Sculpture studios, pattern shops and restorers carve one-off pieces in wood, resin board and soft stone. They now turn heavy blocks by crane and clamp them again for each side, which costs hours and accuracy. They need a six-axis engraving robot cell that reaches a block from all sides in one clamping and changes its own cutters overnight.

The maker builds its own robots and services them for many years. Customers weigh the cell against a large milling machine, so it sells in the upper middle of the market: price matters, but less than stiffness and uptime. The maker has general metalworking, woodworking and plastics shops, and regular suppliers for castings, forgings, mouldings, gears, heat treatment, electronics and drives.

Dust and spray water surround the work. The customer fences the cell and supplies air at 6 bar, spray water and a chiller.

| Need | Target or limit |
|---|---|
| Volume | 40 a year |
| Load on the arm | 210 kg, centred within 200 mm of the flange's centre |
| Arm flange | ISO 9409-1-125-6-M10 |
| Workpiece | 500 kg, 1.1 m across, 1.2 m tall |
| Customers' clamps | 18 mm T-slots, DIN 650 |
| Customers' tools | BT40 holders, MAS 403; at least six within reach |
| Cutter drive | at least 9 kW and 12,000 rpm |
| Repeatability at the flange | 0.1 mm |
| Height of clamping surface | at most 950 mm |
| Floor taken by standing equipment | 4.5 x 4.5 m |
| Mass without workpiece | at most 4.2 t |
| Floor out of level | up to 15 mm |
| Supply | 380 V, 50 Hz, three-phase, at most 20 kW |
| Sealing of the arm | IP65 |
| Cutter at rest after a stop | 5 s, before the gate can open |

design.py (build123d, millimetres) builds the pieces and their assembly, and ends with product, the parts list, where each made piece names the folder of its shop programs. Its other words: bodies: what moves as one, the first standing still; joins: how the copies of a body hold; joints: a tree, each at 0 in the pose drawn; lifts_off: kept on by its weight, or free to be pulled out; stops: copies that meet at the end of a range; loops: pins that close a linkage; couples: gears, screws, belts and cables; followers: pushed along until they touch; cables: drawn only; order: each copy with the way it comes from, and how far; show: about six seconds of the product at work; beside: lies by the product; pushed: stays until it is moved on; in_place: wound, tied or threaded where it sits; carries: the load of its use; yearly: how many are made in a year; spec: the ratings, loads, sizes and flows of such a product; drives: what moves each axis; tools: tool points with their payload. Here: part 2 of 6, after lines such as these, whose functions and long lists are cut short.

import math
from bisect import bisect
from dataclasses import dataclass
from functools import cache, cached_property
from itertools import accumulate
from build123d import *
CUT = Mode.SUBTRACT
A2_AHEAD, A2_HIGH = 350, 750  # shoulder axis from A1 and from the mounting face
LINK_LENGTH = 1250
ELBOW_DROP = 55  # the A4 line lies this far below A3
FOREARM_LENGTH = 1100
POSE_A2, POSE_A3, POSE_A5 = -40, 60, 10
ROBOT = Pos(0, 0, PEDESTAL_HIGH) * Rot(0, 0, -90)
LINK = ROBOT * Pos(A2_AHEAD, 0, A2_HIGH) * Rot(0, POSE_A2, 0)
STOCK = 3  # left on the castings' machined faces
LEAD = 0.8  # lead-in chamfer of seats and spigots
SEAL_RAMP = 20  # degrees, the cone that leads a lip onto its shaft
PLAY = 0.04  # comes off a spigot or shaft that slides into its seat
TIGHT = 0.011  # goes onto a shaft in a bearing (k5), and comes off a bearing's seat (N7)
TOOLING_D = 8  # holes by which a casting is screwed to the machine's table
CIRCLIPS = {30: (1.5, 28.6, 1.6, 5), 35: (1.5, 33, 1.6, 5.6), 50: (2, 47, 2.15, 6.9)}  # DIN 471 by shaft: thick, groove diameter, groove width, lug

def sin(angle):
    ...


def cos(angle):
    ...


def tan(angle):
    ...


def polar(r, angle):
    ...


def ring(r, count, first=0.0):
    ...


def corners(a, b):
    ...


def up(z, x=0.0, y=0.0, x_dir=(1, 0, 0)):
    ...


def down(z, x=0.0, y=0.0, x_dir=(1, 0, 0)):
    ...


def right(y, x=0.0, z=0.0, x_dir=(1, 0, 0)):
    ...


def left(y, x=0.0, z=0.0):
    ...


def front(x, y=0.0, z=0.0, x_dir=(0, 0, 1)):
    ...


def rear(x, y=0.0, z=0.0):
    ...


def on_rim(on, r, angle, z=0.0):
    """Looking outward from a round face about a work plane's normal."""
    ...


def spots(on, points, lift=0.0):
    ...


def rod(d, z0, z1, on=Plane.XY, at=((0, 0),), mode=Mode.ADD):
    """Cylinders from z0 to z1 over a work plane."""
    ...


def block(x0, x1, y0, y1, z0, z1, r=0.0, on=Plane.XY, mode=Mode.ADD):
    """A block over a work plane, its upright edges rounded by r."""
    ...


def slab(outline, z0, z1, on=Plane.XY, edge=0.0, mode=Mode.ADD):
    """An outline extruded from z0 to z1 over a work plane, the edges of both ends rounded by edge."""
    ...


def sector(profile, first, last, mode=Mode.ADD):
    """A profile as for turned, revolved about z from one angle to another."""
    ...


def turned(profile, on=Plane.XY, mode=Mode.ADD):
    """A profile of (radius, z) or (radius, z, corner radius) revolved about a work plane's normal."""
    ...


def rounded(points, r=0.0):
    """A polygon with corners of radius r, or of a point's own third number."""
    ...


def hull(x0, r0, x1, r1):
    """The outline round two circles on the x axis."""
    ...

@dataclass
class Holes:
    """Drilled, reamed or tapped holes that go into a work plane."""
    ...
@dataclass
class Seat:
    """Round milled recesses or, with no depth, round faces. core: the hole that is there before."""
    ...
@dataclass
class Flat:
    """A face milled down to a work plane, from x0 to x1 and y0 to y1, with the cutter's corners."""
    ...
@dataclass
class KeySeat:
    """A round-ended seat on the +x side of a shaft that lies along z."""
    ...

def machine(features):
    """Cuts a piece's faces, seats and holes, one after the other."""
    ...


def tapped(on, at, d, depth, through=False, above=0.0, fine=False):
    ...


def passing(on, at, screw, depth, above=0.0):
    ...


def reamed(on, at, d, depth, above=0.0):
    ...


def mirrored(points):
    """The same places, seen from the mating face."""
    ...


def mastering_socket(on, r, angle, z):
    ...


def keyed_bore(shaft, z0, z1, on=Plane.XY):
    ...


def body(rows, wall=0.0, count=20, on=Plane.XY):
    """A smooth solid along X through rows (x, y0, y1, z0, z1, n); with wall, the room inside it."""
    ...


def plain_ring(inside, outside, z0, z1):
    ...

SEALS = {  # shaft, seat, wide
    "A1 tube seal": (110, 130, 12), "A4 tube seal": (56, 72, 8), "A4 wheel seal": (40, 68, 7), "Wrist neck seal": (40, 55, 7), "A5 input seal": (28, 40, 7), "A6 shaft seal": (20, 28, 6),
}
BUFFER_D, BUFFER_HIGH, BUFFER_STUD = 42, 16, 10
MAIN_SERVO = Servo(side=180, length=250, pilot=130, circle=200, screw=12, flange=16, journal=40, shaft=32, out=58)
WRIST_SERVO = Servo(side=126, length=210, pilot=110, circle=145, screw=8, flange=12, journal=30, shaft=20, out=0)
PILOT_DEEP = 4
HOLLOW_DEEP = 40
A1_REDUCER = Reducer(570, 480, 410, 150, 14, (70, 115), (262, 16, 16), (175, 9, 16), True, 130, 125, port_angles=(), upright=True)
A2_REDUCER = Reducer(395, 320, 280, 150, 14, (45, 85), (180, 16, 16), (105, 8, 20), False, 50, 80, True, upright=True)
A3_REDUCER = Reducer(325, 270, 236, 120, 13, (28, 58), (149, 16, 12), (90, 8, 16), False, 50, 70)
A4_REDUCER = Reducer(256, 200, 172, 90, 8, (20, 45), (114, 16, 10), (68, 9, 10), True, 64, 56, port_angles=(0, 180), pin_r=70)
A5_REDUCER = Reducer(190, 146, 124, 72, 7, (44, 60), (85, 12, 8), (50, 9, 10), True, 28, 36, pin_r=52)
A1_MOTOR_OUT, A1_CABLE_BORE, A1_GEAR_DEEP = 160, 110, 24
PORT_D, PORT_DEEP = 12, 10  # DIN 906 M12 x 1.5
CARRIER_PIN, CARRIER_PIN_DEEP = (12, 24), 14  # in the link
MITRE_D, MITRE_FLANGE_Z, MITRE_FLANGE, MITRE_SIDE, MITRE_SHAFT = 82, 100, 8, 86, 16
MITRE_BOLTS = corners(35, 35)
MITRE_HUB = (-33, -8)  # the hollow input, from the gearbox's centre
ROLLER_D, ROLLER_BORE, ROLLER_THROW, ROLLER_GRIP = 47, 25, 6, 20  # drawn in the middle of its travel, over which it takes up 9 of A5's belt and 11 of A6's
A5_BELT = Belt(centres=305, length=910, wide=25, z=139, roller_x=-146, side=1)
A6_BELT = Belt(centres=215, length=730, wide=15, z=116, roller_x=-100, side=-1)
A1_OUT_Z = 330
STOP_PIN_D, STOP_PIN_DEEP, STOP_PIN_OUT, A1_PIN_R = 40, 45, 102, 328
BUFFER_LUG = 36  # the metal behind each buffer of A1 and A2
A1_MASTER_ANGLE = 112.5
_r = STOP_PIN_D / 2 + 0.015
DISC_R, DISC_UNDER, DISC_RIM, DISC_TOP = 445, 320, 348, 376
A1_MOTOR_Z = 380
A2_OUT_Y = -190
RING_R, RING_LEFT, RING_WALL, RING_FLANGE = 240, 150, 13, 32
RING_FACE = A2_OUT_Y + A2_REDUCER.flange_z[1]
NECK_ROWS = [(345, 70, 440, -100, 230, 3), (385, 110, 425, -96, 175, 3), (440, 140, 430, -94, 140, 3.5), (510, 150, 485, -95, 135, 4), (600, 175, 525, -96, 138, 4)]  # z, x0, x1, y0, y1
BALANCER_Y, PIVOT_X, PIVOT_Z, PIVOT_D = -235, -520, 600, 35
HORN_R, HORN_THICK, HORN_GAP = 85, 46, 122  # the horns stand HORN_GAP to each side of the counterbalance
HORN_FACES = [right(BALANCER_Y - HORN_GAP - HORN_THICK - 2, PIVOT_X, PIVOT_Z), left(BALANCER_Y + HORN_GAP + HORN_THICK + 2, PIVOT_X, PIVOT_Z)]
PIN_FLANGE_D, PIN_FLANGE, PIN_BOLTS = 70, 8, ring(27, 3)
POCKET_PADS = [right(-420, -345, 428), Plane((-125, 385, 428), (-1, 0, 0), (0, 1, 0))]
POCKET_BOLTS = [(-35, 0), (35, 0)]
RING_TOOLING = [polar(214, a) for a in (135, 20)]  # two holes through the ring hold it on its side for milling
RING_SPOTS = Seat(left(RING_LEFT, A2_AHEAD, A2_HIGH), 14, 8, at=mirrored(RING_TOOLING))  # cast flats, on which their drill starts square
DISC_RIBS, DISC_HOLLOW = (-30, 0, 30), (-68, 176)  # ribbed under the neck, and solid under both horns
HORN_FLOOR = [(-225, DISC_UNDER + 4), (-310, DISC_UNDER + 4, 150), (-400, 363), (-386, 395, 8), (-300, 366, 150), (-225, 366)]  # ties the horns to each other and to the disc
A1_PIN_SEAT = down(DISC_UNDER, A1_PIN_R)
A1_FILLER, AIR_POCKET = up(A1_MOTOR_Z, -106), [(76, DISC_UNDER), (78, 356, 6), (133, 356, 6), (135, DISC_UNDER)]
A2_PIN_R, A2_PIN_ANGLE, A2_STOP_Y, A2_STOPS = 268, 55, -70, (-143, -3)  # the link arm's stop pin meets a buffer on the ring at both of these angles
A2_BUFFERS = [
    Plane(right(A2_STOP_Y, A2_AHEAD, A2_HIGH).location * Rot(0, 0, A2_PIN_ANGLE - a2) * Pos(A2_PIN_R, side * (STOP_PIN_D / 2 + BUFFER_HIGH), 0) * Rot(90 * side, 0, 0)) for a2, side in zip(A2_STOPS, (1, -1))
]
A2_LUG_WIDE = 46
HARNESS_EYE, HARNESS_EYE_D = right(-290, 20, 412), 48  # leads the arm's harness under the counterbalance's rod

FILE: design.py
HORN_TOOLING = [(PIVOT_X + 72 + x, PIVOT_Z - 84 + z) for x, z in corners(16, 16)]  # holding holes in the horns
A1_MOTOR = down(A1_MOTOR_Z, 0, A1_MOTOR_OUT, x_dir=(0, 1, 0))
A2_OUT = right(A2_OUT_Y, A2_AHEAD, A2_HIGH)
A2_MOTOR = A2_OUT.offset(-A2_REDUCER.length)
EYE_PAD = up(PIVOT_Z + HORN_R + 4, PIVOT_X, BALANCER_Y - HORN_GAP - HORN_THICK / 2)
RING_BOSS = on_rim(right(64, A2_AHEAD, A2_HIGH), RING_R + 6, 35)
CUFFS = [right(-104, A2_AHEAD, 470, (0, 0, 1)), on_rim(right(RING_FACE, A2_AHEAD, A2_HIGH), RING_R + 2, 10, -22)]  # seats of the holders that lead the branch round the shoulder
CAROUSEL_TOOLING = [
    Holes(up(DISC_TOP), [polar(330, a) for a in (55, 85, 140, 170, 250, 305)], TOOLING_D, DISC_TOP - DISC_UNDER),
    Holes(right(RING_FACE + 5, A2_AHEAD, A2_HIGH), RING_TOOLING, TOOLING_D, RING_FLANGE + 6),
    *(Holes(right(BALANCER_Y + y), HORN_TOOLING, TOOLING_D, HORN_THICK) for y in (-HORN_GAP - HORN_THICK, HORN_GAP)),
    Holes(RING_SPOTS.on.offset(-RING_SPOTS.depth), RING_SPOTS.at, TOOLING_D, 32),
]
CAROUSEL_UNDERSIDE = [
    Seat(down(A1_OUT_Z), A1_REDUCER.carrier - 2 * STOCK, core=A1_CABLE_BORE, above=STOCK), Seat(down(DISC_UNDER), A1_REDUCER.carrier, A1_OUT_Z - DISC_UNDER, core=A1_REDUCER.carrier - 2 * STOCK, lead=LEAD),
    Seat(down(A1_OUT_Z), *SEALS["A1 tube seal"][1:], core=A1_CABLE_BORE, lead=LEAD), Seat(A1_PIN_SEAT, STOP_PIN_D, STOP_PIN_DEEP, core=STOP_PIN_D - 2 * STOCK, lead=LEAD),
]
CAROUSEL_TOPSIDE = [
    Flat(up(A1_MOTOR_Z, 0, A1_MOTOR_OUT), -96, 96, -96, 96), Seat(up(A1_MOTOR_Z, 0, A1_MOTOR_OUT), MAIN_SERVO.pilot, PILOT_DEEP, core=60, lead=LEAD), Seat(A1_FILLER, 36, above=STOCK),
]


def horn_cuts(k):
    return [Seat(HORN_FACES[k], PIN_FLANGE_D + 20, above=STOCK), Flat(POCKET_PADS[k], -66, 66, -32, 32)]


CAROUSEL_RIGHT = [
    Seat(right(RING_FACE, A2_AHEAD, A2_HIGH), A2_REDUCER.flange + 14, core=A2_REDUCER.case - 2 * STOCK, above=STOCK),
    Seat(right(RING_FACE, A2_AHEAD, A2_HIGH), A2_REDUCER.case, RING_FLANGE, core=A2_REDUCER.case - 2 * STOCK, lead=LEAD),
    *horn_cuts(0),
]
CAROUSEL_LEFT = horn_cuts(1)
CAROUSEL_HOLES = [
    tapped(down(A1_OUT_Z, x_dir=(0, 1, 0)), A1_REDUCER.carrier_bolts, 16, 32),
    tapped(up(A1_MOTOR_Z, 0, A1_MOTOR_OUT), MAIN_SERVO.bolts, 12, 23),
    tapped(right(RING_FACE, A2_AHEAD, A2_HIGH), A2_REDUCER.case_bolts, 16, RING_FLANGE, True),
    Holes(HORN_FACES[0], [(0, 0)], PIVOT_D, (HORN_FACES[1].origin - HORN_FACES[0].origin).length, "ream"),  # both horns in one pass, for the needles' sake
    *(tapped(on, PIN_BOLTS, 6, 15) for on in HORN_FACES),
    *(tapped(on, POCKET_BOLTS, 16, 29) for on in POCKET_PADS),
    tapped(EYE_PAD, [(0, 0)], 12, 23),
    tapped(A1_FILLER, [(0, 0)], 16, A1_MOTOR_Z - AIR_POCKET[1][1], True, fine=True),
    tapped(RING_BOSS, [(0, 0)], 8, 10),
    *(tapped(on, [(0, 0)], 8, 12) for on in A2_BUFFERS + CUFFS),
    mastering_socket(Plane.XY, DISC_R, A1_MASTER_ANGLE, DISC_UNDER + 12),
    mastering_socket(right(RING_FACE, A2_AHEAD, A2_HIGH), RING_R, 0, -22),
]


def horn_outline(foot):
    """A horn seen from the right; it runs out into the disc at x = foot."""
    return rounded([(PIVOT_X + 56, PIVOT_Z + HORN_R, HORN_R - 20), (PIVOT_X - 135, PIVOT_Z + HORN_R, HORN_R - 5), (-450, 385, 150), (-310, DISC_UNDER + 4, 150), (foot, DISC_UNDER + 4), (foot, DISC_RIM + 2), (-300, 440, 200)])


@cache
def carousel_casting():
    """In EN-GJS-500-7, as are the base and the link arm."""
    seat, bore = A1_REDUCER.carrier / 2 - STOCK, A2_REDUCER.case / 2 - STOCK
    upright = Plane((0, 0, 0), (0, 0, 1), (0, 1, 0))
    shoulder = left(0, A2_AHEAD, A2_HIGH)
    with BuildPart() as part:
        turned([(A1_CABLE_BORE / 2, DISC_UNDER), (DISC_R, DISC_UNDER, 4), (DISC_R, DISC_RIM + 2, 10), (225, DISC_TOP, 200), (A1_CABLE_BORE / 2, DISC_TOP, 10)])
        add(body([(DISC_RIM + 4, *NECK_ROWS[0][1:]), *NECK_ROWS[1:]], count=9, on=upright) & Solid.make_cylinder(DISC_R - 22, 140, up(DISC_RIM)).fuse(Solid.make_cylinder(2 * DISC_R, 200, up(DISC_RIM + 50))))
        sector([(222, DISC_UNDER), (232, DISC_TOP - 16, 8), (420, DISC_RIM - 8, 6), (426, DISC_UNDER)], *DISC_HOLLOW, CUT)
        for a in DISC_RIBS:
            slab(rounded([(216, DISC_UNDER + 3), (216, DISC_TOP - 10), (430, DISC_RIM - 4), (430, DISC_UNDER + 3)]), -10, 10, Plane((0, 0, 0), (*polar(1, a), 0), (*polar(1, a - 90), 0)))
        turned([(0, RING_FACE - STOCK), (200, RING_FACE - STOCK), (200, RING_FACE + 5), (RING_R, RING_FACE + 5, 10), (RING_R, RING_LEFT, 45), (0, RING_LEFT)], shoulder)
        for on in A2_BUFFERS:
            block(-62, 24, -A2_LUG_WIDE / 2, A2_LUG_WIDE / 2, -BUFFER_LUG, 0, 6, on)
        add(body(NECK_ROWS[1:], RING_WALL, 8, upright), mode=CUT)
        turned([(bore, RING_FACE), (200, RING_FACE), (200, RING_FACE + 6), (RING_R - 20, RING_FACE + 6), (RING_R - 20, RING_FACE + RING_FLANGE), (bore, RING_FACE + RING_FLANGE)], shoulder)
        inner = RING_R - RING_WALL
        turned([(0, RING_FACE - STOCK), (bore, RING_FACE - STOCK), (bore, RING_FACE + RING_FLANGE), (inner, RING_FACE + RING_FLANGE, 12), (inner, RING_LEFT - RING_WALL, 32), (175, RING_LEFT - RING_WALL), (175, RING_LEFT), (0, RING_LEFT)], shoulder, CUT)
        add(RING_SPOTS.solids(), mode=CUT)
        for face, y, foot in zip(HORN_FACES, (HORN_GAP, -HORN_GAP - HORN_THICK), (30, -100)):
            slab(horn_outline(foot), y, y + HORN_THICK, right(BALANCER_Y), edge=8)
            rod(PIN_FLANGE_D + 10, -10, STOCK, face)
        slab(rounded(HORN_FLOOR), -HORN_GAP - 12, HORN_GAP + 12, right(BALANCER_Y))
        rod(2 * STOP_PIN_D, -STOP_PIN_DEEP, 0, A1_PIN_SEAT)
        rod(STOP_PIN_D - 2 * STOCK, STOCK - STOP_PIN_DEEP, 0, A1_PIN_SEAT, mode=CUT)
        slab(rounded([(-44, -56), (44, -56), (36, 37, 32), (-36, 37, 32)]), -10, 10, HARNESS_EYE)
        turned([(0, -11), (HARNESS_EYE_D / 2 + 4, -11), (HARNESS_EYE_D / 2, -5), (HARNESS_EYE_D / 2, 5), (HARNESS_EYE_D / 2 + 4, 11), (0, 11)], HARNESS_EYE, CUT)
        rod(2 * seat, DISC_UNDER, A1_OUT_Z - STOCK, mode=CUT)
        sector(AIR_POCKET, 120, 240, CUT)
        rod(32, -10, STOCK, A1_FILLER)
        block(-60, 60, -26, 26, -40, STOCK, 12, POCKET_PADS[0])
        block(-60, 60, -26, 26, -40, STOCK, 12, POCKET_PADS[1])
        block(-52, 52, -80, 0, -38, -4, 6, POCKET_PADS[1])
        rod(32, -20, 0, EYE_PAD)
        rod(32, -10, 0, RING_BOSS)
        for on in CUFFS:
            rod(26, -14, 0, on)
        block(-92, 92, -92, 92, -36, STOCK, 14, up(A1_MOTOR_Z, 0, A1_MOTOR_OUT))
        rod(60, A1_OUT_Z - STOCK, A1_MOTOR_Z + STOCK, at=[(0, A1_MOTOR_OUT)], mode=CUT)
    return part.part


@cache
def make_carousel():
    with BuildPart() as part:
        add(carousel_casting())
        machine([*CAROUSEL_TOOLING, *CAROUSEL_UNDERSIDE, *CAROUSEL_TOPSIDE, *CAROUSEL_RIGHT, *CAROUSEL_LEFT, *CAROUSEL_HOLES])
    return part.part


# ---------------------------------------------------------------- link arm

LINK_ROWS = [
    (-222, -250, -176, -40, 40, 3), (-190, -268, -170, -124, 124, 3.5), (-120, -290, -166, -192, 192, 4), (0, -335, -150, -224, 224, 4),
    (140, -385, -132, -204, 208, 3.8), (330, -392, -150, -172, 174, 3.6), (570, -396, -172, -162, 158, 3.5), (880, -400, -206, -144, 136, 3.5),
    (1060, -396, -250, -140, 134, 3.6), (1250, -376, -252, -160, 152, 4), (1350, -358, -254, -122, 118, 4), (1396, -344, -258, -58, 56, 3.5),
]
LINK_WALL = 11
SPIGOT_DEEP = 10
SHOULDER_R, SHOULDER_FACE, SHOULDER_WALL, SHOULDER_OPENING = 235, -110, 32, 284
SHOULDER_ROOM = SHOULDER_R - 20  # inside the hub's rim
A3_OUT_Y = -255
ELBOW_R, ELBOW_WALL, ELBOW_OPENING = 166, 30, 226
ROD_RADIUS, ROD_ANGLE, EAR_R, EAR_THICK, EAR_GAP = 260, 106, 56, 34, 31  # the counterbalance's pin on the link arm
ROD_PIN = polar(ROD_RADIUS, ROD_ANGLE)
EAR_FACE = right(BALANCER_Y - EAR_GAP - EAR_THICK, *ROD_PIN)
# The ear's slot is cored out for the counterbalance up to both of A2's buffers: a ramp passes the nipple on its eye, and a trough in the hub takes its rod and guard
TROUGH_NECK_R, TROUGH_R, TROUGH_LONG, RAMP_LONG = 29, 42, 140, 80
ROD_TROUGH = [(0, 0), (TROUGH_NECK_R, 0), (TROUGH_NECK_R, 66, 6), (TROUGH_R, 76, 6), (TROUGH_R, TROUGH_LONG), (0, TROUGH_LONG)]
_eye, _horns = Vector(ROD_PIN[0], BALANCER_Y, ROD_PIN[1]), Vector(PIVOT_X - A2_AHEAD, BALANCER_Y, PIVOT_Z - A2_HIGH)
ROD_AT_REAR, ROD_AT_FRONT = (Plane(_eye, (0, 1, 0), _horns.rotate(Axis.Y, -a2) - _eye) for a2 in A2_STOPS)
LINK_CLAMPS = [right(-412, x, 0, (0, 0, 1)) for x in (165, 920)]
CLAMP_BOLTS = [(-42, 0), (42, 0)]
# The forearm's stop lug holds the harness. It swings 144 degrees to one side of the link arm's line and 123 to the folded one, and its fitting leans outward: at both ends of A3 the harness passes beside the link arm's neck.
STOP_RADIUS, STOP_ANGLE, STOP_WIDE, FITTING_LEAN = 280, 24, 52, 20
STOP_SWINGS = (147, 126)  # where its buffers lie flat on the ends of the link arm's stop bar: A3 at -123 and, folded, at 150, before the wrist meets the shoulder
_open, _folded = ([Vector(STOP_RADIUS + r, STOP_WIDE + BUFFER_HIGH).rotate(Axis.Z, swing) for r in (-28, 34)] for swing in STOP_SWINGS)
STOP_BAR = [*((p.X, p.Y) for p in _open), (_open[1].X, -45), (-360, -95), *((p.X, -p.Y) for p in _folded[::-1]), (_open[0].X, -_open[0].Y)]  # buttressed behind its folded end
STOP_BAR_SPAN, STOP_BAR_WALL = (154, 262), 14  # it is cored out from the arm's hollow
TRANSPORT_LUG = [(878, -112), (900, -146, 12), (966, -154, 10), (979, -112)]
LINK_TOOLING = [Holes(on, [(x, 0) for x in (420, 720)], TOOLING_D, 90) for on in (right(-400), left(-150))]  # holding holes through both flanks
SHOULDER_SCREWS, ELBOW_SCREWS = right(A2_OUT_Y - SHOULDER_WALL), right(A3_OUT_Y - ELBOW_WALL, LINK_LENGTH)
A2_PIN_SEAT = left(SHOULDER_FACE, *polar(A2_PIN_R, A2_PIN_ANGLE))
HUB_DISH = 17  # both hubs are closed, and so shut their reducers' oil rooms
LINK_LEFT = [Seat(A2_PIN_SEAT, STOP_PIN_D, STOP_PIN_DEEP, core=STOP_PIN_D - 2 * STOCK, lead=LEAD)] + [
    cut for g, y, x in ((A2_REDUCER, A2_OUT_Y, 0), (A3_REDUCER, A3_OUT_Y, LINK_LENGTH))
    for cut in (Seat(left(y, x), g.carrier - 2 * STOCK, core=100, above=STOCK), Seat(left(y + SPIGOT_DEEP, x), g.carrier, SPIGOT_DEEP, core=g.carrier - 2 * STOCK, lead=LEAD))
]
LINK_RIGHT = [
    Seat(SHOULDER_SCREWS, 36, at=A2_REDUCER.carrier_bolts, above=STOCK), Seat(ELBOW_SCREWS, 30, at=A3_REDUCER.carrier_bolts, above=STOCK),
    Seat(EAR_FACE, PIN_FLANGE_D + 4, above=STOCK + 8), *(Flat(on, -60, 60, -20, 20) for on in LINK_CLAMPS),
]
LINK_HOLES = [
    passing(SHOULDER_SCREWS, A2_REDUCER.carrier_bolts, 20, SHOULDER_WALL), passing(ELBOW_SCREWS, A3_REDUCER.carrier_bolts, 16, ELBOW_WALL),
    Holes(EAR_FACE, [(0, 0)], PIVOT_D, 2 * (EAR_GAP + EAR_THICK), "ream"), tapped(EAR_FACE, PIN_BOLTS, 6, 15),
    *(tapped(on, CLAMP_BOLTS, 6, 14) for on in LINK_CLAMPS),
    mastering_socket(right(SHOULDER_FACE), SHOULDER_R, -90, 16), mastering_socket(right(A3_OUT_Y, LINK_LENGTH), ELBOW_R, 45, 6),
]


@cache
def link_casting():
    shoulder, elbow = left(0), left(0, LINK_LENGTH)
    floor2, floor3 = A2_OUT_Y - SHOULDER_WALL - STOCK, A3_OUT_Y - ELBOW_WALL - STOCK
    ear = right(BALANCER_Y, x_dir=(ROD_PIN[0], 0, ROD_PIN[1]))
    with BuildPart() as part:
        add(body(LINK_ROWS, count=30))
        add(body(LINK_ROWS[2:-1], LINK_WALL, 26), mode=CUT)
        turned([(0, floor2), (SHOULDER_R, floor2, 8), (SHOULDER_R, SHOULDER_FACE, 6), (0, SHOULDER_FACE)], shoulder)
        turned([(0, floor3), (ELBOW_R, floor3, 6), (ELBOW_R, A3_OUT_Y + SPIGOT_DEEP, 3), (0, A3_OUT_Y + SPIGOT_DEEP)], elbow)
        slab(hull(ROD_RADIUS - 85, 80, ROD_RADIUS, EAR_R), -EAR_GAP - EAR_THICK, EAR_GAP + EAR_THICK + STOCK, ear, edge=8)
        slab(rounded([(SHOULDER_R + 2, -150), (400, -150), (400, 150), (SHOULDER_R + 2, 150)]), -EAR_GAP, EAR_GAP, ear, mode=CUT)
        rod(94, -EAR_GAP, EAR_GAP, ear, [(ROD_RADIUS, 0)], CUT)
        block(-EAR_GAP, EAR_GAP, -TROUGH_R, TROUGH_R, 0, RAMP_LONG, on=ROD_AT_REAR, mode=CUT)
        turned(ROD_TROUGH, ROD_AT_FRONT, CUT)
        seat2, seat3, room = A2_REDUCER.carrier / 2 - STOCK, A3_REDUCER.carrier / 2 - STOCK, SHOULDER_ROOM
        turned([(0, SHOULDER_FACE), (room, SHOULDER_FACE), (room, A2_OUT_Y - 12, 12), (seat2 + 30, A2_OUT_Y - 12, 6), (seat2 + 20, A2_OUT_Y + SPIGOT_DEEP), (seat2, A2_OUT_Y + SPIGOT_DEEP), (seat2, A2_OUT_Y + STOCK), (50, A2_OUT_Y + STOCK),
                (48, A2_OUT_Y - HUB_DISH, 8), (0, A2_OUT_Y - HUB_DISH)], shoulder, CUT)
        rod(SHOULDER_OPENING, -450, floor2, shoulder, mode=CUT)
        turned([(0, -240), (seat3, -240), (seat3, A3_OUT_Y + STOCK), (50, A3_OUT_Y + STOCK), (48, A3_OUT_Y - HUB_DISH, 8), (0, A3_OUT_Y - HUB_DISH)], elbow, CUT)
        turned([(0, -STOP_PIN_DEEP - 16), (38, -STOP_PIN_DEEP - 16, 12), (38, 0), (0, 0)], A2_PIN_SEAT)
        rod(STOP_PIN_D - 2 * STOCK, STOCK - STOP_PIN_DEEP, 0, A2_PIN_SEAT, mode=CUT)
        slab(hull(-130, 72, 0, ELBOW_OPENING / 2), 0, 160, right(floor3, LINK_LENGTH), mode=CUT)
        for on in LINK_CLAMPS:
            block(-54, 54, -14, 14, -34, STOCK, 10, on)
        (near, half), (far, _), (crest, root), wall = *STOP_BAR[:2], STOP_BAR_SPAN, STOP_BAR_WALL
        slab(rounded(STOP_BAR, 6), crest, root, right(0, LINK_LENGTH), edge=4)
        block(far + wall, near - wall, wall / 2 - half, half - wall / 2, crest + wall, root, 10, right(0, LINK_LENGTH), CUT)
        slab(rounded(TRANSPORT_LUG), 240, 290, right(0), edge=5)
    return part.part


@cache
def make_link_arm():
    with BuildPart() as part:
        add(link_casting())
        machine([*LINK_TOOLING, *LINK_LEFT, *LINK_RIGHT, *LINK_HOLES])
    return part.part


# ---------------------------------------------------------------- counterbalance

_pin = (LINK * Pos(ROD_PIN[0], BALANCER_Y, ROD_PIN[1])).position
_pivot = (ROBOT * Pos(PIVOT_X, BALANCER_Y, PIVOT_Z)).position
BALANCER_LENGTH = (_pin - _pivot).length
BALANCER = ROBOT * Pos(PIVOT_X, BALANCER_Y, PIVOT_Z) * Rot(0, -math.degrees(math.asin((_pin - _pivot).Z / BALANCER_LENGTH)), 0)
BARREL_BORE, BARREL_FROM, BARREL_TO, MANIFOLD_FACE, PISTON_AT, PISTON_LONG, ROD_D = 70, 60, 376, 400, 162, 40, 40
HOOD_FROM, HOOD_TO, HOOD_WIDE, HOOD_HIGH, HOOD_WALL, HOOD_HOLE = 72, 450, 236, 338, 7, 112
HOOD_BOLTS = corners(62, 34)
MANIFOLD_TAPS = tapped(front(MANIFOLD_FACE), HOOD_BOLTS, 8, 18, True)
HORN_PIN_LONG, ROD_PIN_LONG = 100, 2 * (EAR_GAP + EAR_THICK)
ACCUMULATOR_Z = 105
CAST_CLEAR = 6  # the horn pins' ends locate the barrel, and the barrel the rod's eye: neither touches the raw faces beside it
EYE_D, HORN_PIN_END = 84, HORN_GAP + HORN_THICK + 2 - HORN_PIN_LONG
# Each pivot is a needle bearing RNA 6906 (43 kN dynamic, 71 kN static, against 30 kN at the rod) on a hardened and ground pin. A nipple greases it, and the old grease leaves under lips that face the dust
PIVOT_BEARING, PIVOT_SEAL = (PIVOT_D, 47, 30), (PIVOT_D, 47, 7)
EYE_HALF = EAR_GAP - CAST_CLEAR  # from a bearing's middle to the eye's face
EYES = [left(HORN_GAP - EAR_GAP), right(EAR_GAP - HORN_GAP), left(0, BALANCER_LENGTH)]
EYE_SEALS = [on.offset(EYE_HALF - PIVOT_SEAL[2]) for on in (*EYES, EYES[2].reverse())]
EYE_NIPPLES = [on_rim(right(on.origin.Y, on.origin.X), EYE_D / 2 - 2, 140) for on in EYES]


def grease_way(on):
    turned([(0, 3), (5.5, 3), (5.5, 0), (3, 0), (3, -7), (1.5, -7), (1.5, -20), (0, -20)], on, CUT)


@cache
def balancer_barrel():
    with BuildPart() as part:
        rod(EYE_D, CAST_CLEAR - HORN_GAP, HORN_GAP - CAST_CLEAR, left(0))
        rod(90, 20, MANIFOLD_FACE, front(0))
        block(-140, 140, -50, 50, -50, 0, 30, front(MANIFOLD_FACE))
        rod(BARREL_BORE, BARREL_FROM, BARREL_TO, front(0), mode=CUT)
        rod(ROD_D + 0.06, BARREL_TO, MANIFOLD_FACE, front(0), mode=CUT)
        for across, eye, nipple in zip((left(0), right(0)), EYES, EYE_NIPPLES):
            rod(PIVOT_D + 2, HORN_PIN_END - 0.2, HORN_GAP, across, mode=CUT)
            rod(PIVOT_BEARING[1], -PIVOT_BEARING[2] / 2, EYE_HALF, eye, mode=CUT)
            grease_way(nipple)
        machine([MANIFOLD_TAPS])
    return part.part


@cache
def accumulator():
    with BuildPart() as part:
        turned([(0, 0), (16, 0), (16, 22), (50, 22, 32), (50, 212, 40), (0, 212)])
        turned([(0, 28), (44, 28, 30), (44, 206, 34), (0, 206)], mode=CUT)
        rod(10, 0, 30, mode=CUT)
    return part.part


@cache
def balancer_rod():
    with BuildPart() as part:
        rod(BARREL_BORE - 0.06, PISTON_AT, PISTON_AT + PISTON_LONG, front(0))
        rod(ROD_D, PISTON_AT, BALANCER_LENGTH, front(0))
        rod(EYE_D, -EYE_HALF, EYE_HALF, EYES[2])
        rod(PIVOT_BEARING[1], -EYE_HALF, EYE_HALF, EYES[2], mode=CUT)
        grease_way(EYE_NIPPLES[2])
    return part.part


GUARD_D, GUARD_FROM, GUARD_RIBS, GUARD_PITCH = 72, 80, 8, 16  # from the rod's eye


@cache
def rod_guard():
    """A ribbed rubber sleeve that grips the rod behind its eye and runs into the hood."""
    r = GUARD_D / 2
    ribs = [(r - 4 * (k % 2), GUARD_FROM + k * GUARD_PITCH / 2) for k in range(2 * GUARD_RIBS + 1)]
    with BuildPart() as part:
        turned([(ROD_D / 2, 58), (ROD_D / 2 + 3, 58), (ROD_D / 2 + 3, 72), *ribs, *((a - 3, z) for a, z in ribs[:0:-1]), (r - 5, GUARD_FROM + 1), (ROD_D / 2, 74)], rear(BALANCER_LENGTH))
    return part.part


HOOD_RIM = [Flat(rear(HOOD_FROM), -HOOD_HIGH / 2 - 4, HOOD_HIGH / 2 + 4, -HOOD_WIDE / 2 - 4, HOOD_WIDE / 2 + 4)]
HOOD_HOLES = [passing(front(MANIFOLD_FACE + 6), HOOD_BOLTS, 8, 6)]


@cache
def hood_casting():
    nose = front(0)
    with BuildPart() as part:
        for wall, mode in ((0, Mode.ADD), (HOOD_WALL, CUT)):
            with BuildSketch(nose.offset(HOOD_FROM - STOCK)):
                RectangleRounded(HOOD_HIGH - 2 * wall, HOOD_WIDE - 2 * wall, 80 - wall)
            shell = extrude(amount=HOOD_TO - HOOD_FROM + STOCK - wall, mode=Mode.PRIVATE)
            add(shell.fillet(44 - wall, shell.edges().group_by(Axis.X)[-1]), mode=mode)
        rod(26, MANIFOLD_FACE, HOOD_TO - 2, nose, HOOD_BOLTS)
        rod(16, MANIFOLD_FACE + 6, HOOD_TO, nose, HOOD_BOLTS, CUT)
        rod(HOOD_HOLE, HOOD_TO - HOOD_WALL - 1, HOOD_TO, nose, mode=CUT)
        for side in (1, -1):  # sunk panel in each flank
            slab(rounded([(120, -20), (270, 10), (300, 80), (140, 70)], 10), side * HOOD_WIDE / 2 - 1.5, side * HOOD_WIDE / 2 + 1.5, right(0), mode=CUT)
    return part.part


@cache
def make_balancer_hood():
    with BuildPart() as part:
        add(hood_casting())
        machine([*HOOD_RIM, *HOOD_HOLES])
    return part.part


def pin_profile(length):
    """The needles' track is h5; a cone leads it through the seals."""
    r, f, ramp = (PIVOT_D - 0.01) / 2, PIN_FLANGE_D / 2, 4
    return [(0, PIN_FLANGE), (f - 1, PIN_FLANGE), (f, PIN_FLANGE - 1), (f, 0), (r, 0), (r, ramp - length), (r - ramp * tan(SEAL_RAMP), -length), (0, -length)]


PIN_HOLES = [passing(up(PIN_FLANGE), PIN_BOLTS, 6, PIN_FLANGE)]


@cache
def make_horn_pin():
    with BuildPart() as part:
        turned(pin_profile(HORN_PIN_LONG))
        machine(PIN_HOLES)
    return part.part


@cache
def make_rod_pin():
    with BuildPart() as part:
        turned(pin_profile(ROD_PIN_LONG))
        machine(PIN_HOLES)
    return part.part


# ---------------------------------------------------------------- forearm

ARM_ROWS = [(-185, -110, 110, -226, 212, 5), (-120, -114, 114, -240, 212, 4.5), (30, -122, 122, -212, 186, 3.5), (220, -122, 122, -165, 128, 2.8), (450, -119, 119, -134, 110, 2.2), (632, -117, 117, -117, 117, 2)]
ARM_WALL = 12
ARM_REAR, REAR_SIZE, REAR_R = -200, (450, 230), 62  # rear flange: high, wide, corner radius
PLATE_THICK, MOTOR_PITCH = 25, 140
PLATE_BOLTS = [*corners(176, 84), *corners(78, 98)]
PLATE_PINS, PLATE_PIN, PLATE_PIN_DEEP = [(127, 105.5), (-127, -105.5)], (8, 24), 14  # reamed with the bearing seats, they set the gears' centres
BULKHEAD = (-135, -111)  # carries the A4 bearing
NOSE_WALL = (590, 603)  # shuts the back of A4's reducer
A4_OUT_X = 700
NOSE_FACE, NOSE_R, NOSE_THICK = A4_OUT_X - A4_REDUCER.flange_z[1], 128, 32
A3_FACE, A3_SEAT_DEEP, A3_MOTOR_Y = A3_OUT_Y + A3_REDUCER.flange_z[1], 30, 60
WELL_SIDE, WELL_FLOOR, WELL_RIM = 198, 28, NOSE_R  # the A3 motor stands in a well; its rim and the nose bear the casting for milling
A4_BEARING, A5_BEARING = (50, 80, 16), (35, 62, 14)  # 6010 and 6007
RETAINER = (6.4, 18, 1.6)  # three washers DIN 9021 M6 hold each outer ring in its seat
A4_RETAINERS, A5_RETAINERS = (ring(bearing[1] / 2 + 7, 3, 30) for bearing in (A4_BEARING, A5_BEARING))
_, A4_SEAL_D, A4_SEAL_WIDE = SEALS["A4 tube seal"]

A4_SEAL_SEATS = [Seat(on, A4_SEAL_D, A4_SEAL_WIDE + 2, core=A4_SEAL_D - 2 * STOCK, lead=LEAD) for on in (rear(BULKHEAD[0] + A4_BEARING[2]), front(NOSE_WALL[1]))]
A3_OUT = right(A3_OUT_Y, 0, ELBOW_DROP)
A3_MOTOR = right(A3_MOTOR_Y, 0, ELBOW_DROP, (0, 0, 1))
A4_OUT = front(A4_OUT_X)
STOP_LUG = right(A3_FACE, 0, ELBOW_DROP, (cos(STOP_ANGLE), 0, sin(STOP_ANGLE)))
STOP_THICK, STOP_HOLE, STOP_SLOT = 48, 50, 24
ELBOW_BUFFERS = [Plane(STOP_LUG.location * Pos(STOP_RADIUS, side * STOP_WIDE, -STOP_THICK / 2) * Rot(-90 * side, 0, 0)) for side in (1, -1)]
FITTING_BOLTS = [(STOP_RADIUS - 26, side * 26) for side in (1, -1)]
POST_PAD = Plane((180, 0, 172), (0, 1, 0), (-sin(POSE_A2 + POSE_A3), 0, cos(POSE_A2 + POSE_A3)))
ARM_PLUGS = [up(REAR_SIZE[0] / 2 + 4, -170), down(-REAR_SIZE[0] / 2 - 16, -170)]
# With the forearm level, the gear room is filled until oil runs out of this hole: 2.7 l of its 4.1. Both wheels then dip at every pitch, straight up and down too
OIL_LEVEL, GEAR_ROOM_WALL = left(REAR_SIZE[1] / 2, -165, 100), 19
ARM_BOSSES = tapped(up(128, 295), [(0, 48), (0, -48)], 10, 12)  # for a further load on the arm
ARM_BACK = [
    Flat(rear(ARM_REAR), -230, 230, -120, 120), Seat(rear(BULKHEAD[0]), 122, core=A4_SEAL_D - 2 * STOCK, above=STOCK),
    Seat(rear(BULKHEAD[0]), A4_BEARING[1], A4_BEARING[2], core=A4_SEAL_D - 2 * STOCK, lead=LEAD), A4_SEAL_SEATS[0], reamed(rear(ARM_REAR), PLATE_PINS, PLATE_PIN[0], PLATE_PIN_DEEP),
]
ARM_NOSE = [
    Seat(front(NOSE_FACE), 2 * NOSE_R + 8, core=A4_REDUCER.case - 2 * STOCK, above=STOCK), Seat(front(NOSE_FACE), A4_REDUCER.case, NOSE_THICK, core=A4_REDUCER.case - 2 * STOCK, lead=LEAD), A4_SEAL_SEATS[1],
]
ARM_RIGHT = [
    Seat(right(A3_FACE, 0, ELBOW_DROP), 2 * ELBOW_R + 8, core=A3_REDUCER.case - 2 * STOCK, above=STOCK),
    Seat(right(A3_FACE, 0, ELBOW_DROP), A3_REDUCER.case, A3_SEAT_DEEP, core=A3_REDUCER.case - 2 * STOCK, lead=LEAD),
]
ARM_LEFT = [Flat(left(A3_MOTOR_Y, 0, ELBOW_DROP), -94, 94, -94, 94), Seat(left(A3_MOTOR_Y, 0, ELBOW_DROP), MAIN_SERVO.pilot, PILOT_DEEP, core=70, lead=LEAD)]
ARM_HOLES = [
    tapped(rear(ARM_REAR), PLATE_BOLTS, 10, 23),
    tapped(front(NOSE_FACE), A4_REDUCER.case_bolts, 10, 23),
    tapped(right(A3_FACE, 0, ELBOW_DROP), A3_REDUCER.case_bolts, 12, 28),
    tapped(left(A3_MOTOR_Y, 0, ELBOW_DROP), MAIN_SERVO.bolts, 12, WELL_FLOOR, True),
    tapped(rear(BULKHEAD[0]), A4_RETAINERS, 6, 14),
    *(tapped(on, [(0, 0)], 8, STOP_WIDE - STOP_HOLE / 2 + 1, True) for on in ELBOW_BUFFERS),
    tapped(STOP_LUG, FITTING_BOLTS, 6, 14),
    tapped(POST_PAD, CLAMP_BOLTS, 6, 14), ARM_BOSSES,
    *(tapped(on, [(0, 0)], 16, 44, True, fine=True) for on in ARM_PLUGS), tapped(OIL_LEVEL, [(0, 0)], PORT_D, GEAR_ROOM_WALL, True, fine=True),
    mastering_socket(right(A3_FACE, 0, ELBOW_DROP), ELBOW_R, 135, -16), mastering_socket(front(NOSE_FACE), NOSE_R, 0, -12),
]


def rear_outline(inset=0.0):
    return rounded(corners(REAR_SIZE[0] / 2 - inset, REAR_SIZE[1] / 2 - inset), REAR_R - inset)


@cache
def arm_casting():
    along, elbow = front(0), left(0, 0, ELBOW_DROP)
    nose, seat = A4_REDUCER.case / 2 - STOCK, A3_REDUCER.case / 2 - STOCK
    well, outer = WELL_SIDE / 2, WELL_SIDE / 2 + ARM_WALL - 2
    with BuildPart() as part:
        add(body(ARM_ROWS, count=16))
        turned([(0, A3_FACE - STOCK), (ELBOW_R, A3_FACE - STOCK), (ELBOW_R, -125, 30), (ELBOW_R - 25, -40), (0, -40)], elbow)
        block(-54, 54, -22, 22, -70, 0, 12, POST_PAD)
        slab(rounded([(95, -170), (75, -222), (30, -275, 14), (110, -282, 40), (290, -120)]), 62, 98, right(0), edge=8)  # fin
        slab(rear_outline(), ARM_REAR - STOCK, BULKHEAD[0] + 5, along)
        add(body(ARM_ROWS, ARM_WALL, 15) & Solid.make_box(NOSE_FACE - NOSE_THICK - BULKHEAD[1], 600, 600, Plane((BULKHEAD[1], -300, -300))), mode=CUT)
        slab(rear_outline(GEAR_ROOM_WALL), ARM_REAR - STOCK, BULKHEAD[0], along, mode=CUT)  # gear room, filled by the upper plug and drained by the lower
        rod(26, ARM_REAR - STOCK, BULKHEAD[0], along, PLATE_BOLTS)
        rod(116, BULKHEAD[0] - STOCK, BULKHEAD[0], along)
        rod(92, BULKHEAD[1], BULKHEAD[1] + 5, along)
        rod(2 * ARM_ROWS[-1][2] - ARM_WALL, *NOSE_WALL, along)
        for x0, x1 in ((BULKHEAD[0] - STOCK, BULKHEAD[1] + 5), NOSE_WALL):
            rod(A4_SEAL_D - 2 * STOCK, x0, x1, along, mode=CUT)
        turned([(nose, NOSE_FACE - NOSE_THICK), (NOSE_R, NOSE_FACE - NOSE_THICK, 6), (NOSE_R, NOSE_FACE + STOCK), (nose, NOSE_FACE + STOCK)], along)
        rod(2 * nose, NOSE_FACE - NOSE_THICK, NOSE_FACE, along, mode=CUT)
        block(-outer, outer, -outer, outer, A3_MOTOR_Y - WELL_FLOOR, WELL_RIM, 12 + ARM_WALL, elbow)
        block(-well, well, -well, well, A3_MOTOR_Y + STOCK, WELL_RIM, 12, elbow, CUT)
        turned([(0, A3_FACE - STOCK), (seat, A3_FACE - STOCK), (seat, A3_FACE + A3_SEAT_DEEP), (seat + STOCK + 2, A3_FACE + A3_SEAT_DEEP), (seat + STOCK + 2, -130), (85, -118), (85, -50), (35, -50), (35, A3_MOTOR_Y + STOCK), (0, A3_MOTOR_Y + STOCK)], elbow, CUT)
        block(STOP_RADIUS - 40, STOP_RADIUS + 40, -STOP_WIDE, STOP_WIDE, -STOP_THICK, 0, 8, STOP_LUG)
        block(ELBOW_R - 14, STOP_RADIUS, -50, 50, -STOP_THICK + 2, -6, 0, STOP_LUG)
        rod(STOP_HOLE, -STOP_THICK, 0, STOP_LUG, [(STOP_RADIUS, 0)], CUT)
        block(STOP_RADIUS, STOP_RADIUS + 41, -STOP_SLOT / 2, STOP_SLOT / 2, -STOP_THICK, 0, on=STOP_LUG, mode=CUT)
        block(-26, 32, -72, 72, -16, 0, 12, ARM_PLUGS[0])
        rod(32, -22, 0, ARM_PLUGS[1])
        rod(32, -24, 0, ARM_BOSSES.on, ARM_BOSSES.at)
    return part.part


@cache
def make_forearm():
    with BuildPart() as part:
        add(arm_casting())
        machine([*ARM_BACK, *ARM_NOSE, *ARM_RIGHT, *ARM_LEFT, *ARM_HOLES])
    return part.part


# The motor plate has its outer face at z = 0 and looks at the forearm along +z.
PLATE = front(ARM_REAR - PLATE_THICK)
WRIST_MOTORS = [Plane(place) for place in spots(PLATE, [(-MOTOR_PITCH, 0), (MOTOR_PITCH, 0), (0, 0)])]  # A4, A5, A6
PLATE_INSIDE = [
    Seat(up(PLATE_THICK), A5_BEARING[1], A5_BEARING[2], lead=LEAD), Seat(up(PLATE_THICK - A5_BEARING[2]), 54, PLATE_THICK - A5_BEARING[2]),
    Seat(up(PLATE_THICK), WRIST_SERVO.pilot, PLATE_THICK, at=[(-MOTOR_PITCH, 0), (MOTOR_PITCH, 0)]), tapped(up(PLATE_THICK), A5_RETAINERS, 6, 13),
    reamed(up(PLATE_THICK), mirrored(PLATE_PINS), PLATE_PIN[0] + 0.02, PLATE_PIN[1] - PLATE_PIN_DEEP + 2), passing(up(PLATE_THICK), PLATE_BOLTS, 10, PLATE_THICK),
]
PLATE_OUTSIDE = [
    Seat(down(0), WRIST_SERVO.pilot, PILOT_DEEP, core=54, lead=LEAD), Seat(down(0), WRIST_SERVO.pilot, 1, core=WRIST_SERVO.pilot, at=[(-MOTOR_PITCH, 0), (MOTOR_PITCH, 0)], lead=LEAD),
    tapped(down(0), [(x + dx, y) for dx in (-MOTOR_PITCH, 0, MOTOR_PITCH) for x, y in WRIST_SERVO.bolts], 8, 16),
]


@cache
def make_motor_plate():
    with BuildPart() as part:
        slab(rear_outline(), 0, PLATE_THICK)
        machine([*PLATE_INSIDE, *PLATE_OUTSIDE])
    return part.part


# ---------------------------------------------------------------- wrist drive: spur gears and three shafts, one inside the other

# The teeth meet at up to 23 m/s, in oil. A gear cutter grinds their flanks to DIN 3962 quality 5 after hardening; gear_outline draws them at their finished size
MODULE, PINION_TEETH, WHEEL_TEETH, BACKLASH, GEAR_WIDE = 2.5, 40, 72, 0.15, 16
A5_GEAR_X, A4_GEAR_X = -191, -172  # rear faces of the teeth
A5_BOX_X, A6_BOX_X = -A5_BELT.centres, -A6_BELT.centres  # the mitre gearboxes, from the wrist's centre
END_PLAY = 1  # between a long shaft and what it slides into
ALONG_ARM = front(0)  # the shafts' z is the forearm's x


def gear_outline(teeth, phase):
    """Involute teeth of 20 degrees, the first at the angle phase."""
    pitch = MODULE * teeth / 2
    base, root, tip = pitch * cos(20), pitch - 1.25 * MODULE, pitch + MODULE

    def half(r):
        angle = math.acos(min(base / r, 1))
        return math.degrees((math.pi * MODULE / 2 - BACKLASH) / (2 * pitch) + tan(20) - math.radians(20) - math.tan(angle) + angle)

    edges, radii = [], (root, pitch, tip)
    for k in range(teeth):
        at, after = phase + 360 * k / teeth, phase + 360 * (k + 1) / teeth
        rise, fall = [polar(r, at - half(r)) for r in radii], [polar(r, at + half(r)) for r in radii[::-1]]
        edges += [Edge.make_three_point_arc(*rise), Edge.make_line(rise[-1], fall[0]), Edge.make_three_point_arc(*fall), Edge.make_line(fall[-1], polar(root, after - half(root)))]
    return Face(Wire(edges))


def tip_r(teeth):
    return MODULE * (teeth + 2) / 2


def wheel_profile(bore, hub, z0, z1, teeth_at):
    """Where the bore starts within the teeth, the wheel is recessed for a circlip and for the seal on the tube inside it."""
    r, tip, far = bore / 2, tip_r(WHEEL_TEETH), teeth_at + GEAR_WIDE
    inner = hub / 2 if z0 < teeth_at else SEALS["A4 wheel seal"][1] / 2
    after = [(inner + 8, far), (inner + 8, far + 10), (hub / 2, far + 10), (hub / 2, z1)] if z1 > far else []
    return [(r + LEAD, z0), (inner, z0), (inner, teeth_at), (tip, teeth_at), (tip, far), *after, (r + LEAD, z1), (r, z1 - LEAD), (r, z0 + LEAD)]


def pinion_profile(teeth_at):
    face, tip, r = ARM_REAR - PLATE_THICK, tip_r(PINION_TEETH), (WRIST_SERVO.shaft - PLAY) / 2
    end = face - HOLLOW_DEEP + 2
    return [(0, end), (r - LEAD, end), (r, end + LEAD), (r, face), (15, face), (15, teeth_at), (tip, teeth_at), (tip, teeth_at + GEAR_WIDE), (0, teeth_at + GEAR_WIDE)]


def pinion_bore(teeth_at):
    """For the screw that draws it into the motor's shaft; drilled from both ends."""
    z0, z1 = pinion_profile(teeth_at)[0][1], teeth_at + GEAR_WIDE
    return [passing(on, [(0, 0)], 6, (z1 - z0) / 2 + 1) for on in (down(z0), up(z1))]


A4_CLIP_X, A5_CLIP_X = A4_GEAR_X + 13, ARM_REAR - A5_BEARING[2]  # the faces that the circlips hold
A4_WHEEL = wheel_profile(50, 58, A4_CLIP_X, BULKHEAD[0], A4_GEAR_X)
A5_WHEEL = wheel_profile(35, 43, ARM_REAR, A5_GEAR_X + GEAR_WIDE, A5_GEAR_X)
MOTOR_KEY = KeySeat(20, ARM_REAR - PLATE_THICK - 19, 28)


def wheel(profile, bore, teeth_at):
    with BuildPart() as part:
        turned(profile)
        blank = Face(Wire.make_circle(tip_r(WHEEL_TEETH) + 1))
        slab((blank - gear_outline(WHEEL_TEETH, 0)).face(), teeth_at, teeth_at + GEAR_WIDE, mode=CUT)
        keyed_bore(bore, profile[0][1], profile[-3][1])
    return part.part


def pinion(teeth_at):
    with BuildPart() as part:
        turned(pinion_profile(teeth_at))
        blank = Face(Wire.make_circle(tip_r(PINION_TEETH) + 1))
        slab((blank - gear_outline(PINION_TEETH, 180 / PINION_TEETH)).face(), teeth_at, teeth_at + GEAR_WIDE, mode=CUT)
        machine([MOTOR_KEY, *pinion_bore(teeth_at)])
    return part.part


@cache
def make_a4_wheel():
    return wheel(A4_WHEEL, 50, A4_GEAR_X)


@cache
def make_a5_wheel():
    return wheel(A5_WHEEL, 35, A5_GEAR_X)


@cache
def make_a4_pinion():
    return pinion(A4_GEAR_X)


@cache
def make_a5_pinion():
    return pinion(A5_GEAR_X)


def shaft_profile(bore, z0, *stretches, lead=LEAD):
    """A shaft or tube from z0 on, by its stretches of (diameter, to z), with a lead-in at each end."""
    starts = [z0, *(z for _, z in stretches)]
    steps = [(d / 2, z) for (d, end), start in zip(stretches, starts) for z in (start, end)]
    (a, _), *between, (b, z1) = steps
    return [(bore / 2, z0), (a - lead, z0), (a, z0 + lead), *between, (b, z1 - lead), (b - lead, z1), (bore / 2, z1)]


def ramped(profile):
    """The step down to a tube's last stretch as a cone, which leads the seals' lips up."""
    *before, (land, z), seat = profile[:-3]
    return [*before, (land, z - (land - seat[0]) / tan(SEAL_RAMP)), seat, *profile[-3:]]


def clip_groove(shaft, face):
    """Diameter, from and to."""
    _, groove, wide, _ = CIRCLIPS[shaft]
    return groove, face - wide, face


A4_INPUT = (A4_OUT_X - 76, A4_OUT_X - 20)
A5_BOX_HUB, A6_BOX_HUB = ([FOREARM_LENGTH + x + z for z in MITRE_HUB] for x in (A5_BOX_X, A6_BOX_X))
A4_TUBE_D, A5_TUBE_D = 56, 40  # induction-hardened to 55 HRC and ground, without lead under the seals; their shoulders bear on the A4 bearing and the A5 wheel
A4_TUBE_BORE, A5_TUBE_BORE = 42, 24
A5_TUBE_ENDS = (A5_CLIP_X - 5, A5_BOX_HUB[1] - 3)
# Two needle bearings HK 2016 steady the A6 shaft, each pressed from its end of the A5 tube against the shoulder of an N6 seat: the two whirl at 5150 rpm, and the shaft turns 4440 at most.
STEADY_BEARING, STEADY_SEAT, STEADY_WAY, STEADY_DEEP = (20, 26, 16), 25.98, 26.3, 90
STEADY_XS = (A5_TUBE_ENDS[0] + STEADY_DEEP - STEADY_BEARING[2], A5_TUBE_ENDS[1] - STEADY_DEEP)
_, A6_SEAL_D, A6_SEAL_WIDE = SEALS["A6 shaft seal"]
_seat = [(STEADY_WAY / 2, STEADY_DEEP - STEADY_BEARING[2] - 2), (STEADY_SEAT / 2, STEADY_DEEP - STEADY_BEARING[2] - 1), (STEADY_SEAT / 2, STEADY_DEEP), (A5_TUBE_BORE / 2, STEADY_DEEP)]  # radius, depth
_front = [(STEADY_WAY / 2 + LEAD, 0), (STEADY_WAY / 2, LEAD), *_seat]
_rear = [(A6_SEAL_D / 2 + 0.4, 0), (A6_SEAL_D / 2, 1), (A6_SEAL_D / 2, A6_SEAL_WIDE + 1), (STEADY_WAY / 2, A6_SEAL_WIDE + 1), *_seat]
A4_TUBE = ramped(shaft_profile(A4_TUBE_BORE, A4_CLIP_X - 5, (50 - PLAY, BULKHEAD[0]), (50 + TIGHT, BULKHEAD[0] + A4_BEARING[2]), (A4_TUBE_D, A4_INPUT[0] - END_PLAY), (50 - PLAY, A4_INPUT[1] - 10)))
_outside = ramped(shaft_profile(A5_TUBE_BORE, A5_TUBE_ENDS[0], (35 + TIGHT, A5_GEAR_X + GEAR_WIDE), (A5_TUBE_D, A5_BOX_HUB[0] - END_PLAY), (35 - PLAY, A5_TUBE_ENDS[1])))[1:-1]
A5_TUBE = [*_outside, *((r, A5_TUBE_ENDS[1] - deep) for r, deep in _front), *((r, A5_TUBE_ENDS[0] + deep) for r, deep in _rear[::-1])]
A4_GROOVE, A5_GROOVE = clip_groove(50, A4_CLIP_X), clip_groove(35, A5_CLIP_X)
A6_SHAFT_D, A6_END_PLAY = 20, 1.5
A6_CONE = (0.4, 1.5)  # leads each end into the needles; a fitting sleeve takes the seal's lip over it and the key seat
_r, _z0, _z1 = (A6_SHAFT_D - 0.01) / 2, ARM_REAR - PLATE_THICK - HOLLOW_DEEP + A6_END_PLAY, A6_BOX_HUB[1] - A6_END_PLAY
A6_SHAFT = [(0, _z0), (_r - A6_CONE[0], _z0), (_r, _z0 + A6_CONE[1]), (_r, _z1 - A6_CONE[1]), (_r - A6_CONE[0], _z1), (0, _z1)]
A4_TUBE_KEYS = [KeySeat(50, A4_CLIP_X + 12, 18), KeySeat(50, A4_INPUT[0] + 22, 28)]
A5_TUBE_KEYS = [KeySeat(35, ARM_REAR + 13, 20), KeySeat(35, A5_BOX_HUB[0] + 10, 20)]
A6_SHAFT_KEYS = [MOTOR_KEY, KeySeat(20, A6_BOX_HUB[0] + 10, 18)]


@cache
def make_a4_tube():
    with BuildPart() as part:
        turned(A4_TUBE)
        add(plain_ring(A4_GROOVE[0], A4_TUBE_D, *A4_GROOVE[1:]), mode=CUT)
        machine(A4_TUBE_KEYS)
    return part.part


@cache
def make_a5_tube():
    with BuildPart() as part:
        turned(A5_TUBE)
        add(plain_ring(A5_GROOVE[0], A5_TUBE_D, *A5_GROOVE[1:]), mode=CUT)
        machine(A5_TUBE_KEYS)
    return part.part


@cache
def make_a6_shaft():
    with BuildPart() as part:
        turned(A6_SHAFT)
        machine(A6_SHAFT_KEYS)
    return part.part


# ---------------------------------------------------------------- wrist

WRIST_REAR, WRIST_SPIGOT, WRIST_NECK_R = A4_OUT_X - FOREARM_LENGTH, 5, 102
WRIST_ROWS = [(-392, -99, 99, -99, 99, 2), (-340, -98, 106, -100, 100, 2.4), (-260, -96, 118, -98, 98, 3), (-150, -94, 117, -84, 84, 4)]
FORK_GAP, CROTCH = 84, [(-165, 45), (-240, 101)]
CASE_OUTLINE, CASE_RIM, CASE_FLOOR, CASE_FACE = (A5_BOX_X, 77, 0, 75), 16, -MITRE_FLANGE_Z, -140  # belt case on the right cheek
COVER_HIGH, COVER_WALL = 38, 6
A5_OUT_Y, CHEEK_R = 76, 97
CHEEK_FACE = A5_OUT_Y + A5_REDUCER.flange_z[0]
A5_OUT = right(A5_OUT_Y)
MITRE_BOXES = [right(0, x) for x in (A5_BOX_X, A6_BOX_X)]
TENSIONERS = [right(-b.z, b.roller_x + ROLLER_THROW, b.side * b.roller_y, (0, 0, -1)) for b in (A5_BELT, A6_BELT)]  # on two posts
_, NECK_SEAL_D, NECK_SEAL_WIDE = SEALS["Wrist neck seal"]
TRUNNION_D, TRUNNION_BOLTS = 70, ring(43, 6, 30)
SWING_BEARING, SLEEVE_BEARING = (60, 85, 13), (30, 55, 13)  # 61912 and 6006
_slope = (Vector(CROTCH[1]) - Vector(CROTCH[0])).normalized()
WRIST_BUFFERS = [Plane((CROTCH[0][0] + 38 * _slope.X, 0, side * (CROTCH[0][1] + 38 * _slope.Y)), (0, 1, 0), (_slope.Y, 0, -side * _slope.X)) for side in (1, -1)]


def case_outline(inset=0.0):
    x0, r0, x1, r1 = CASE_OUTLINE
    return hull(x0, r0 - inset, x1, r1 - inset)


def _cover_bolts():
    x0, r0, x1, r1 = CASE_OUTLINE
    r0, r1 = r0 - 6.5, r1 - 6.5
    sides = [(x0 + (x1 - x0) * k / 4, side * (r0 + (r1 - r0) * k / 4)) for k in range(5) for side in (1, -1)]
    return sides + [(x + r * cos(30), side * r * sin(30)) for x, r in ((x0, -r0), (x1, r1)) for side in (1, -1)]


COVER_BOLTS = _cover_bolts()
COVER_SEAT = 20  # the cover's screws bear this far above its face
WRIST_RIGHT = [
    Flat(right(CASE_FACE), A5_BOX_X - 84, 94, -94, 94),
    Seat(right(CASE_FLOOR), 118, at=[(A5_BOX_X, 0), (A6_BOX_X, 0)], core=MITRE_D - 2 * STOCK, above=STOCK), Seat(right(CASE_FLOOR), 106, core=TRUNNION_D - 2 * STOCK, above=STOCK),
    Seat(right(CASE_FLOOR), MITRE_D, -CASE_FLOOR - FORK_GAP, core=MITRE_D - 2 * STOCK, at=[(A5_BOX_X, 0), (A6_BOX_X, 0)], lead=LEAD),
    Seat(right(CASE_FLOOR), TRUNNION_D, -CASE_FLOOR - FORK_GAP, core=TRUNNION_D - 2 * STOCK, lead=LEAD),
    *(Seat(on, 34, above=STOCK) for on in TENSIONERS), *(tapped(on, [(0, 0)], 6, 14) for on in TENSIONERS),
    tapped(right(CASE_FACE), COVER_BOLTS, 6, 14),
    tapped(right(CASE_FLOOR), [(x + dx, y) for dx in (A5_BOX_X, A6_BOX_X) for x, y in MITRE_BOLTS], 5, 10),
    tapped(right(CASE_FLOOR), TRUNNION_BOLTS, 6, -CASE_FLOOR - FORK_GAP, True),
]
WRIST_LEFT = [
    Seat(left(CHEEK_FACE), 2 * CHEEK_R + 6, core=A5_REDUCER.case - 2 * STOCK, above=STOCK), Seat(left(CHEEK_FACE), A5_REDUCER.case, CHEEK_FACE - FORK_GAP, core=A5_REDUCER.case - 2 * STOCK, lead=LEAD),
    tapped(left(CHEEK_FACE), A5_REDUCER.case_bolts, 8, 20),
]
WRIST_BACK = [
    Seat(rear(WRIST_REAR), A4_REDUCER.carrier - 2 * STOCK, core=NECK_SEAL_D - 2 * STOCK, above=STOCK), Seat(rear(WRIST_REAR - WRIST_SPIGOT), A4_REDUCER.carrier, WRIST_SPIGOT, core=A4_REDUCER.carrier - 2 * STOCK, lead=LEAD),
    Seat(rear(WRIST_REAR), NECK_SEAL_D, NECK_SEAL_WIDE + 1, core=NECK_SEAL_D - 2 * STOCK, lead=LEAD),
]
WRIST_HOLES = [
    tapped(rear(WRIST_REAR), A4_REDUCER.carrier_bolts, 10, 26), reamed(rear(WRIST_REAR), mirrored(A4_REDUCER.pins), CARRIER_PIN[0], CARRIER_PIN_DEEP), *(tapped(on, [(0, 0)], 8, 12) for on in WRIST_BUFFERS),
    mastering_socket(front(WRIST_REAR), WRIST_NECK_R, 0, 8), mastering_socket(right(CHEEK_FACE), CHEEK_R, 90, 18),
]
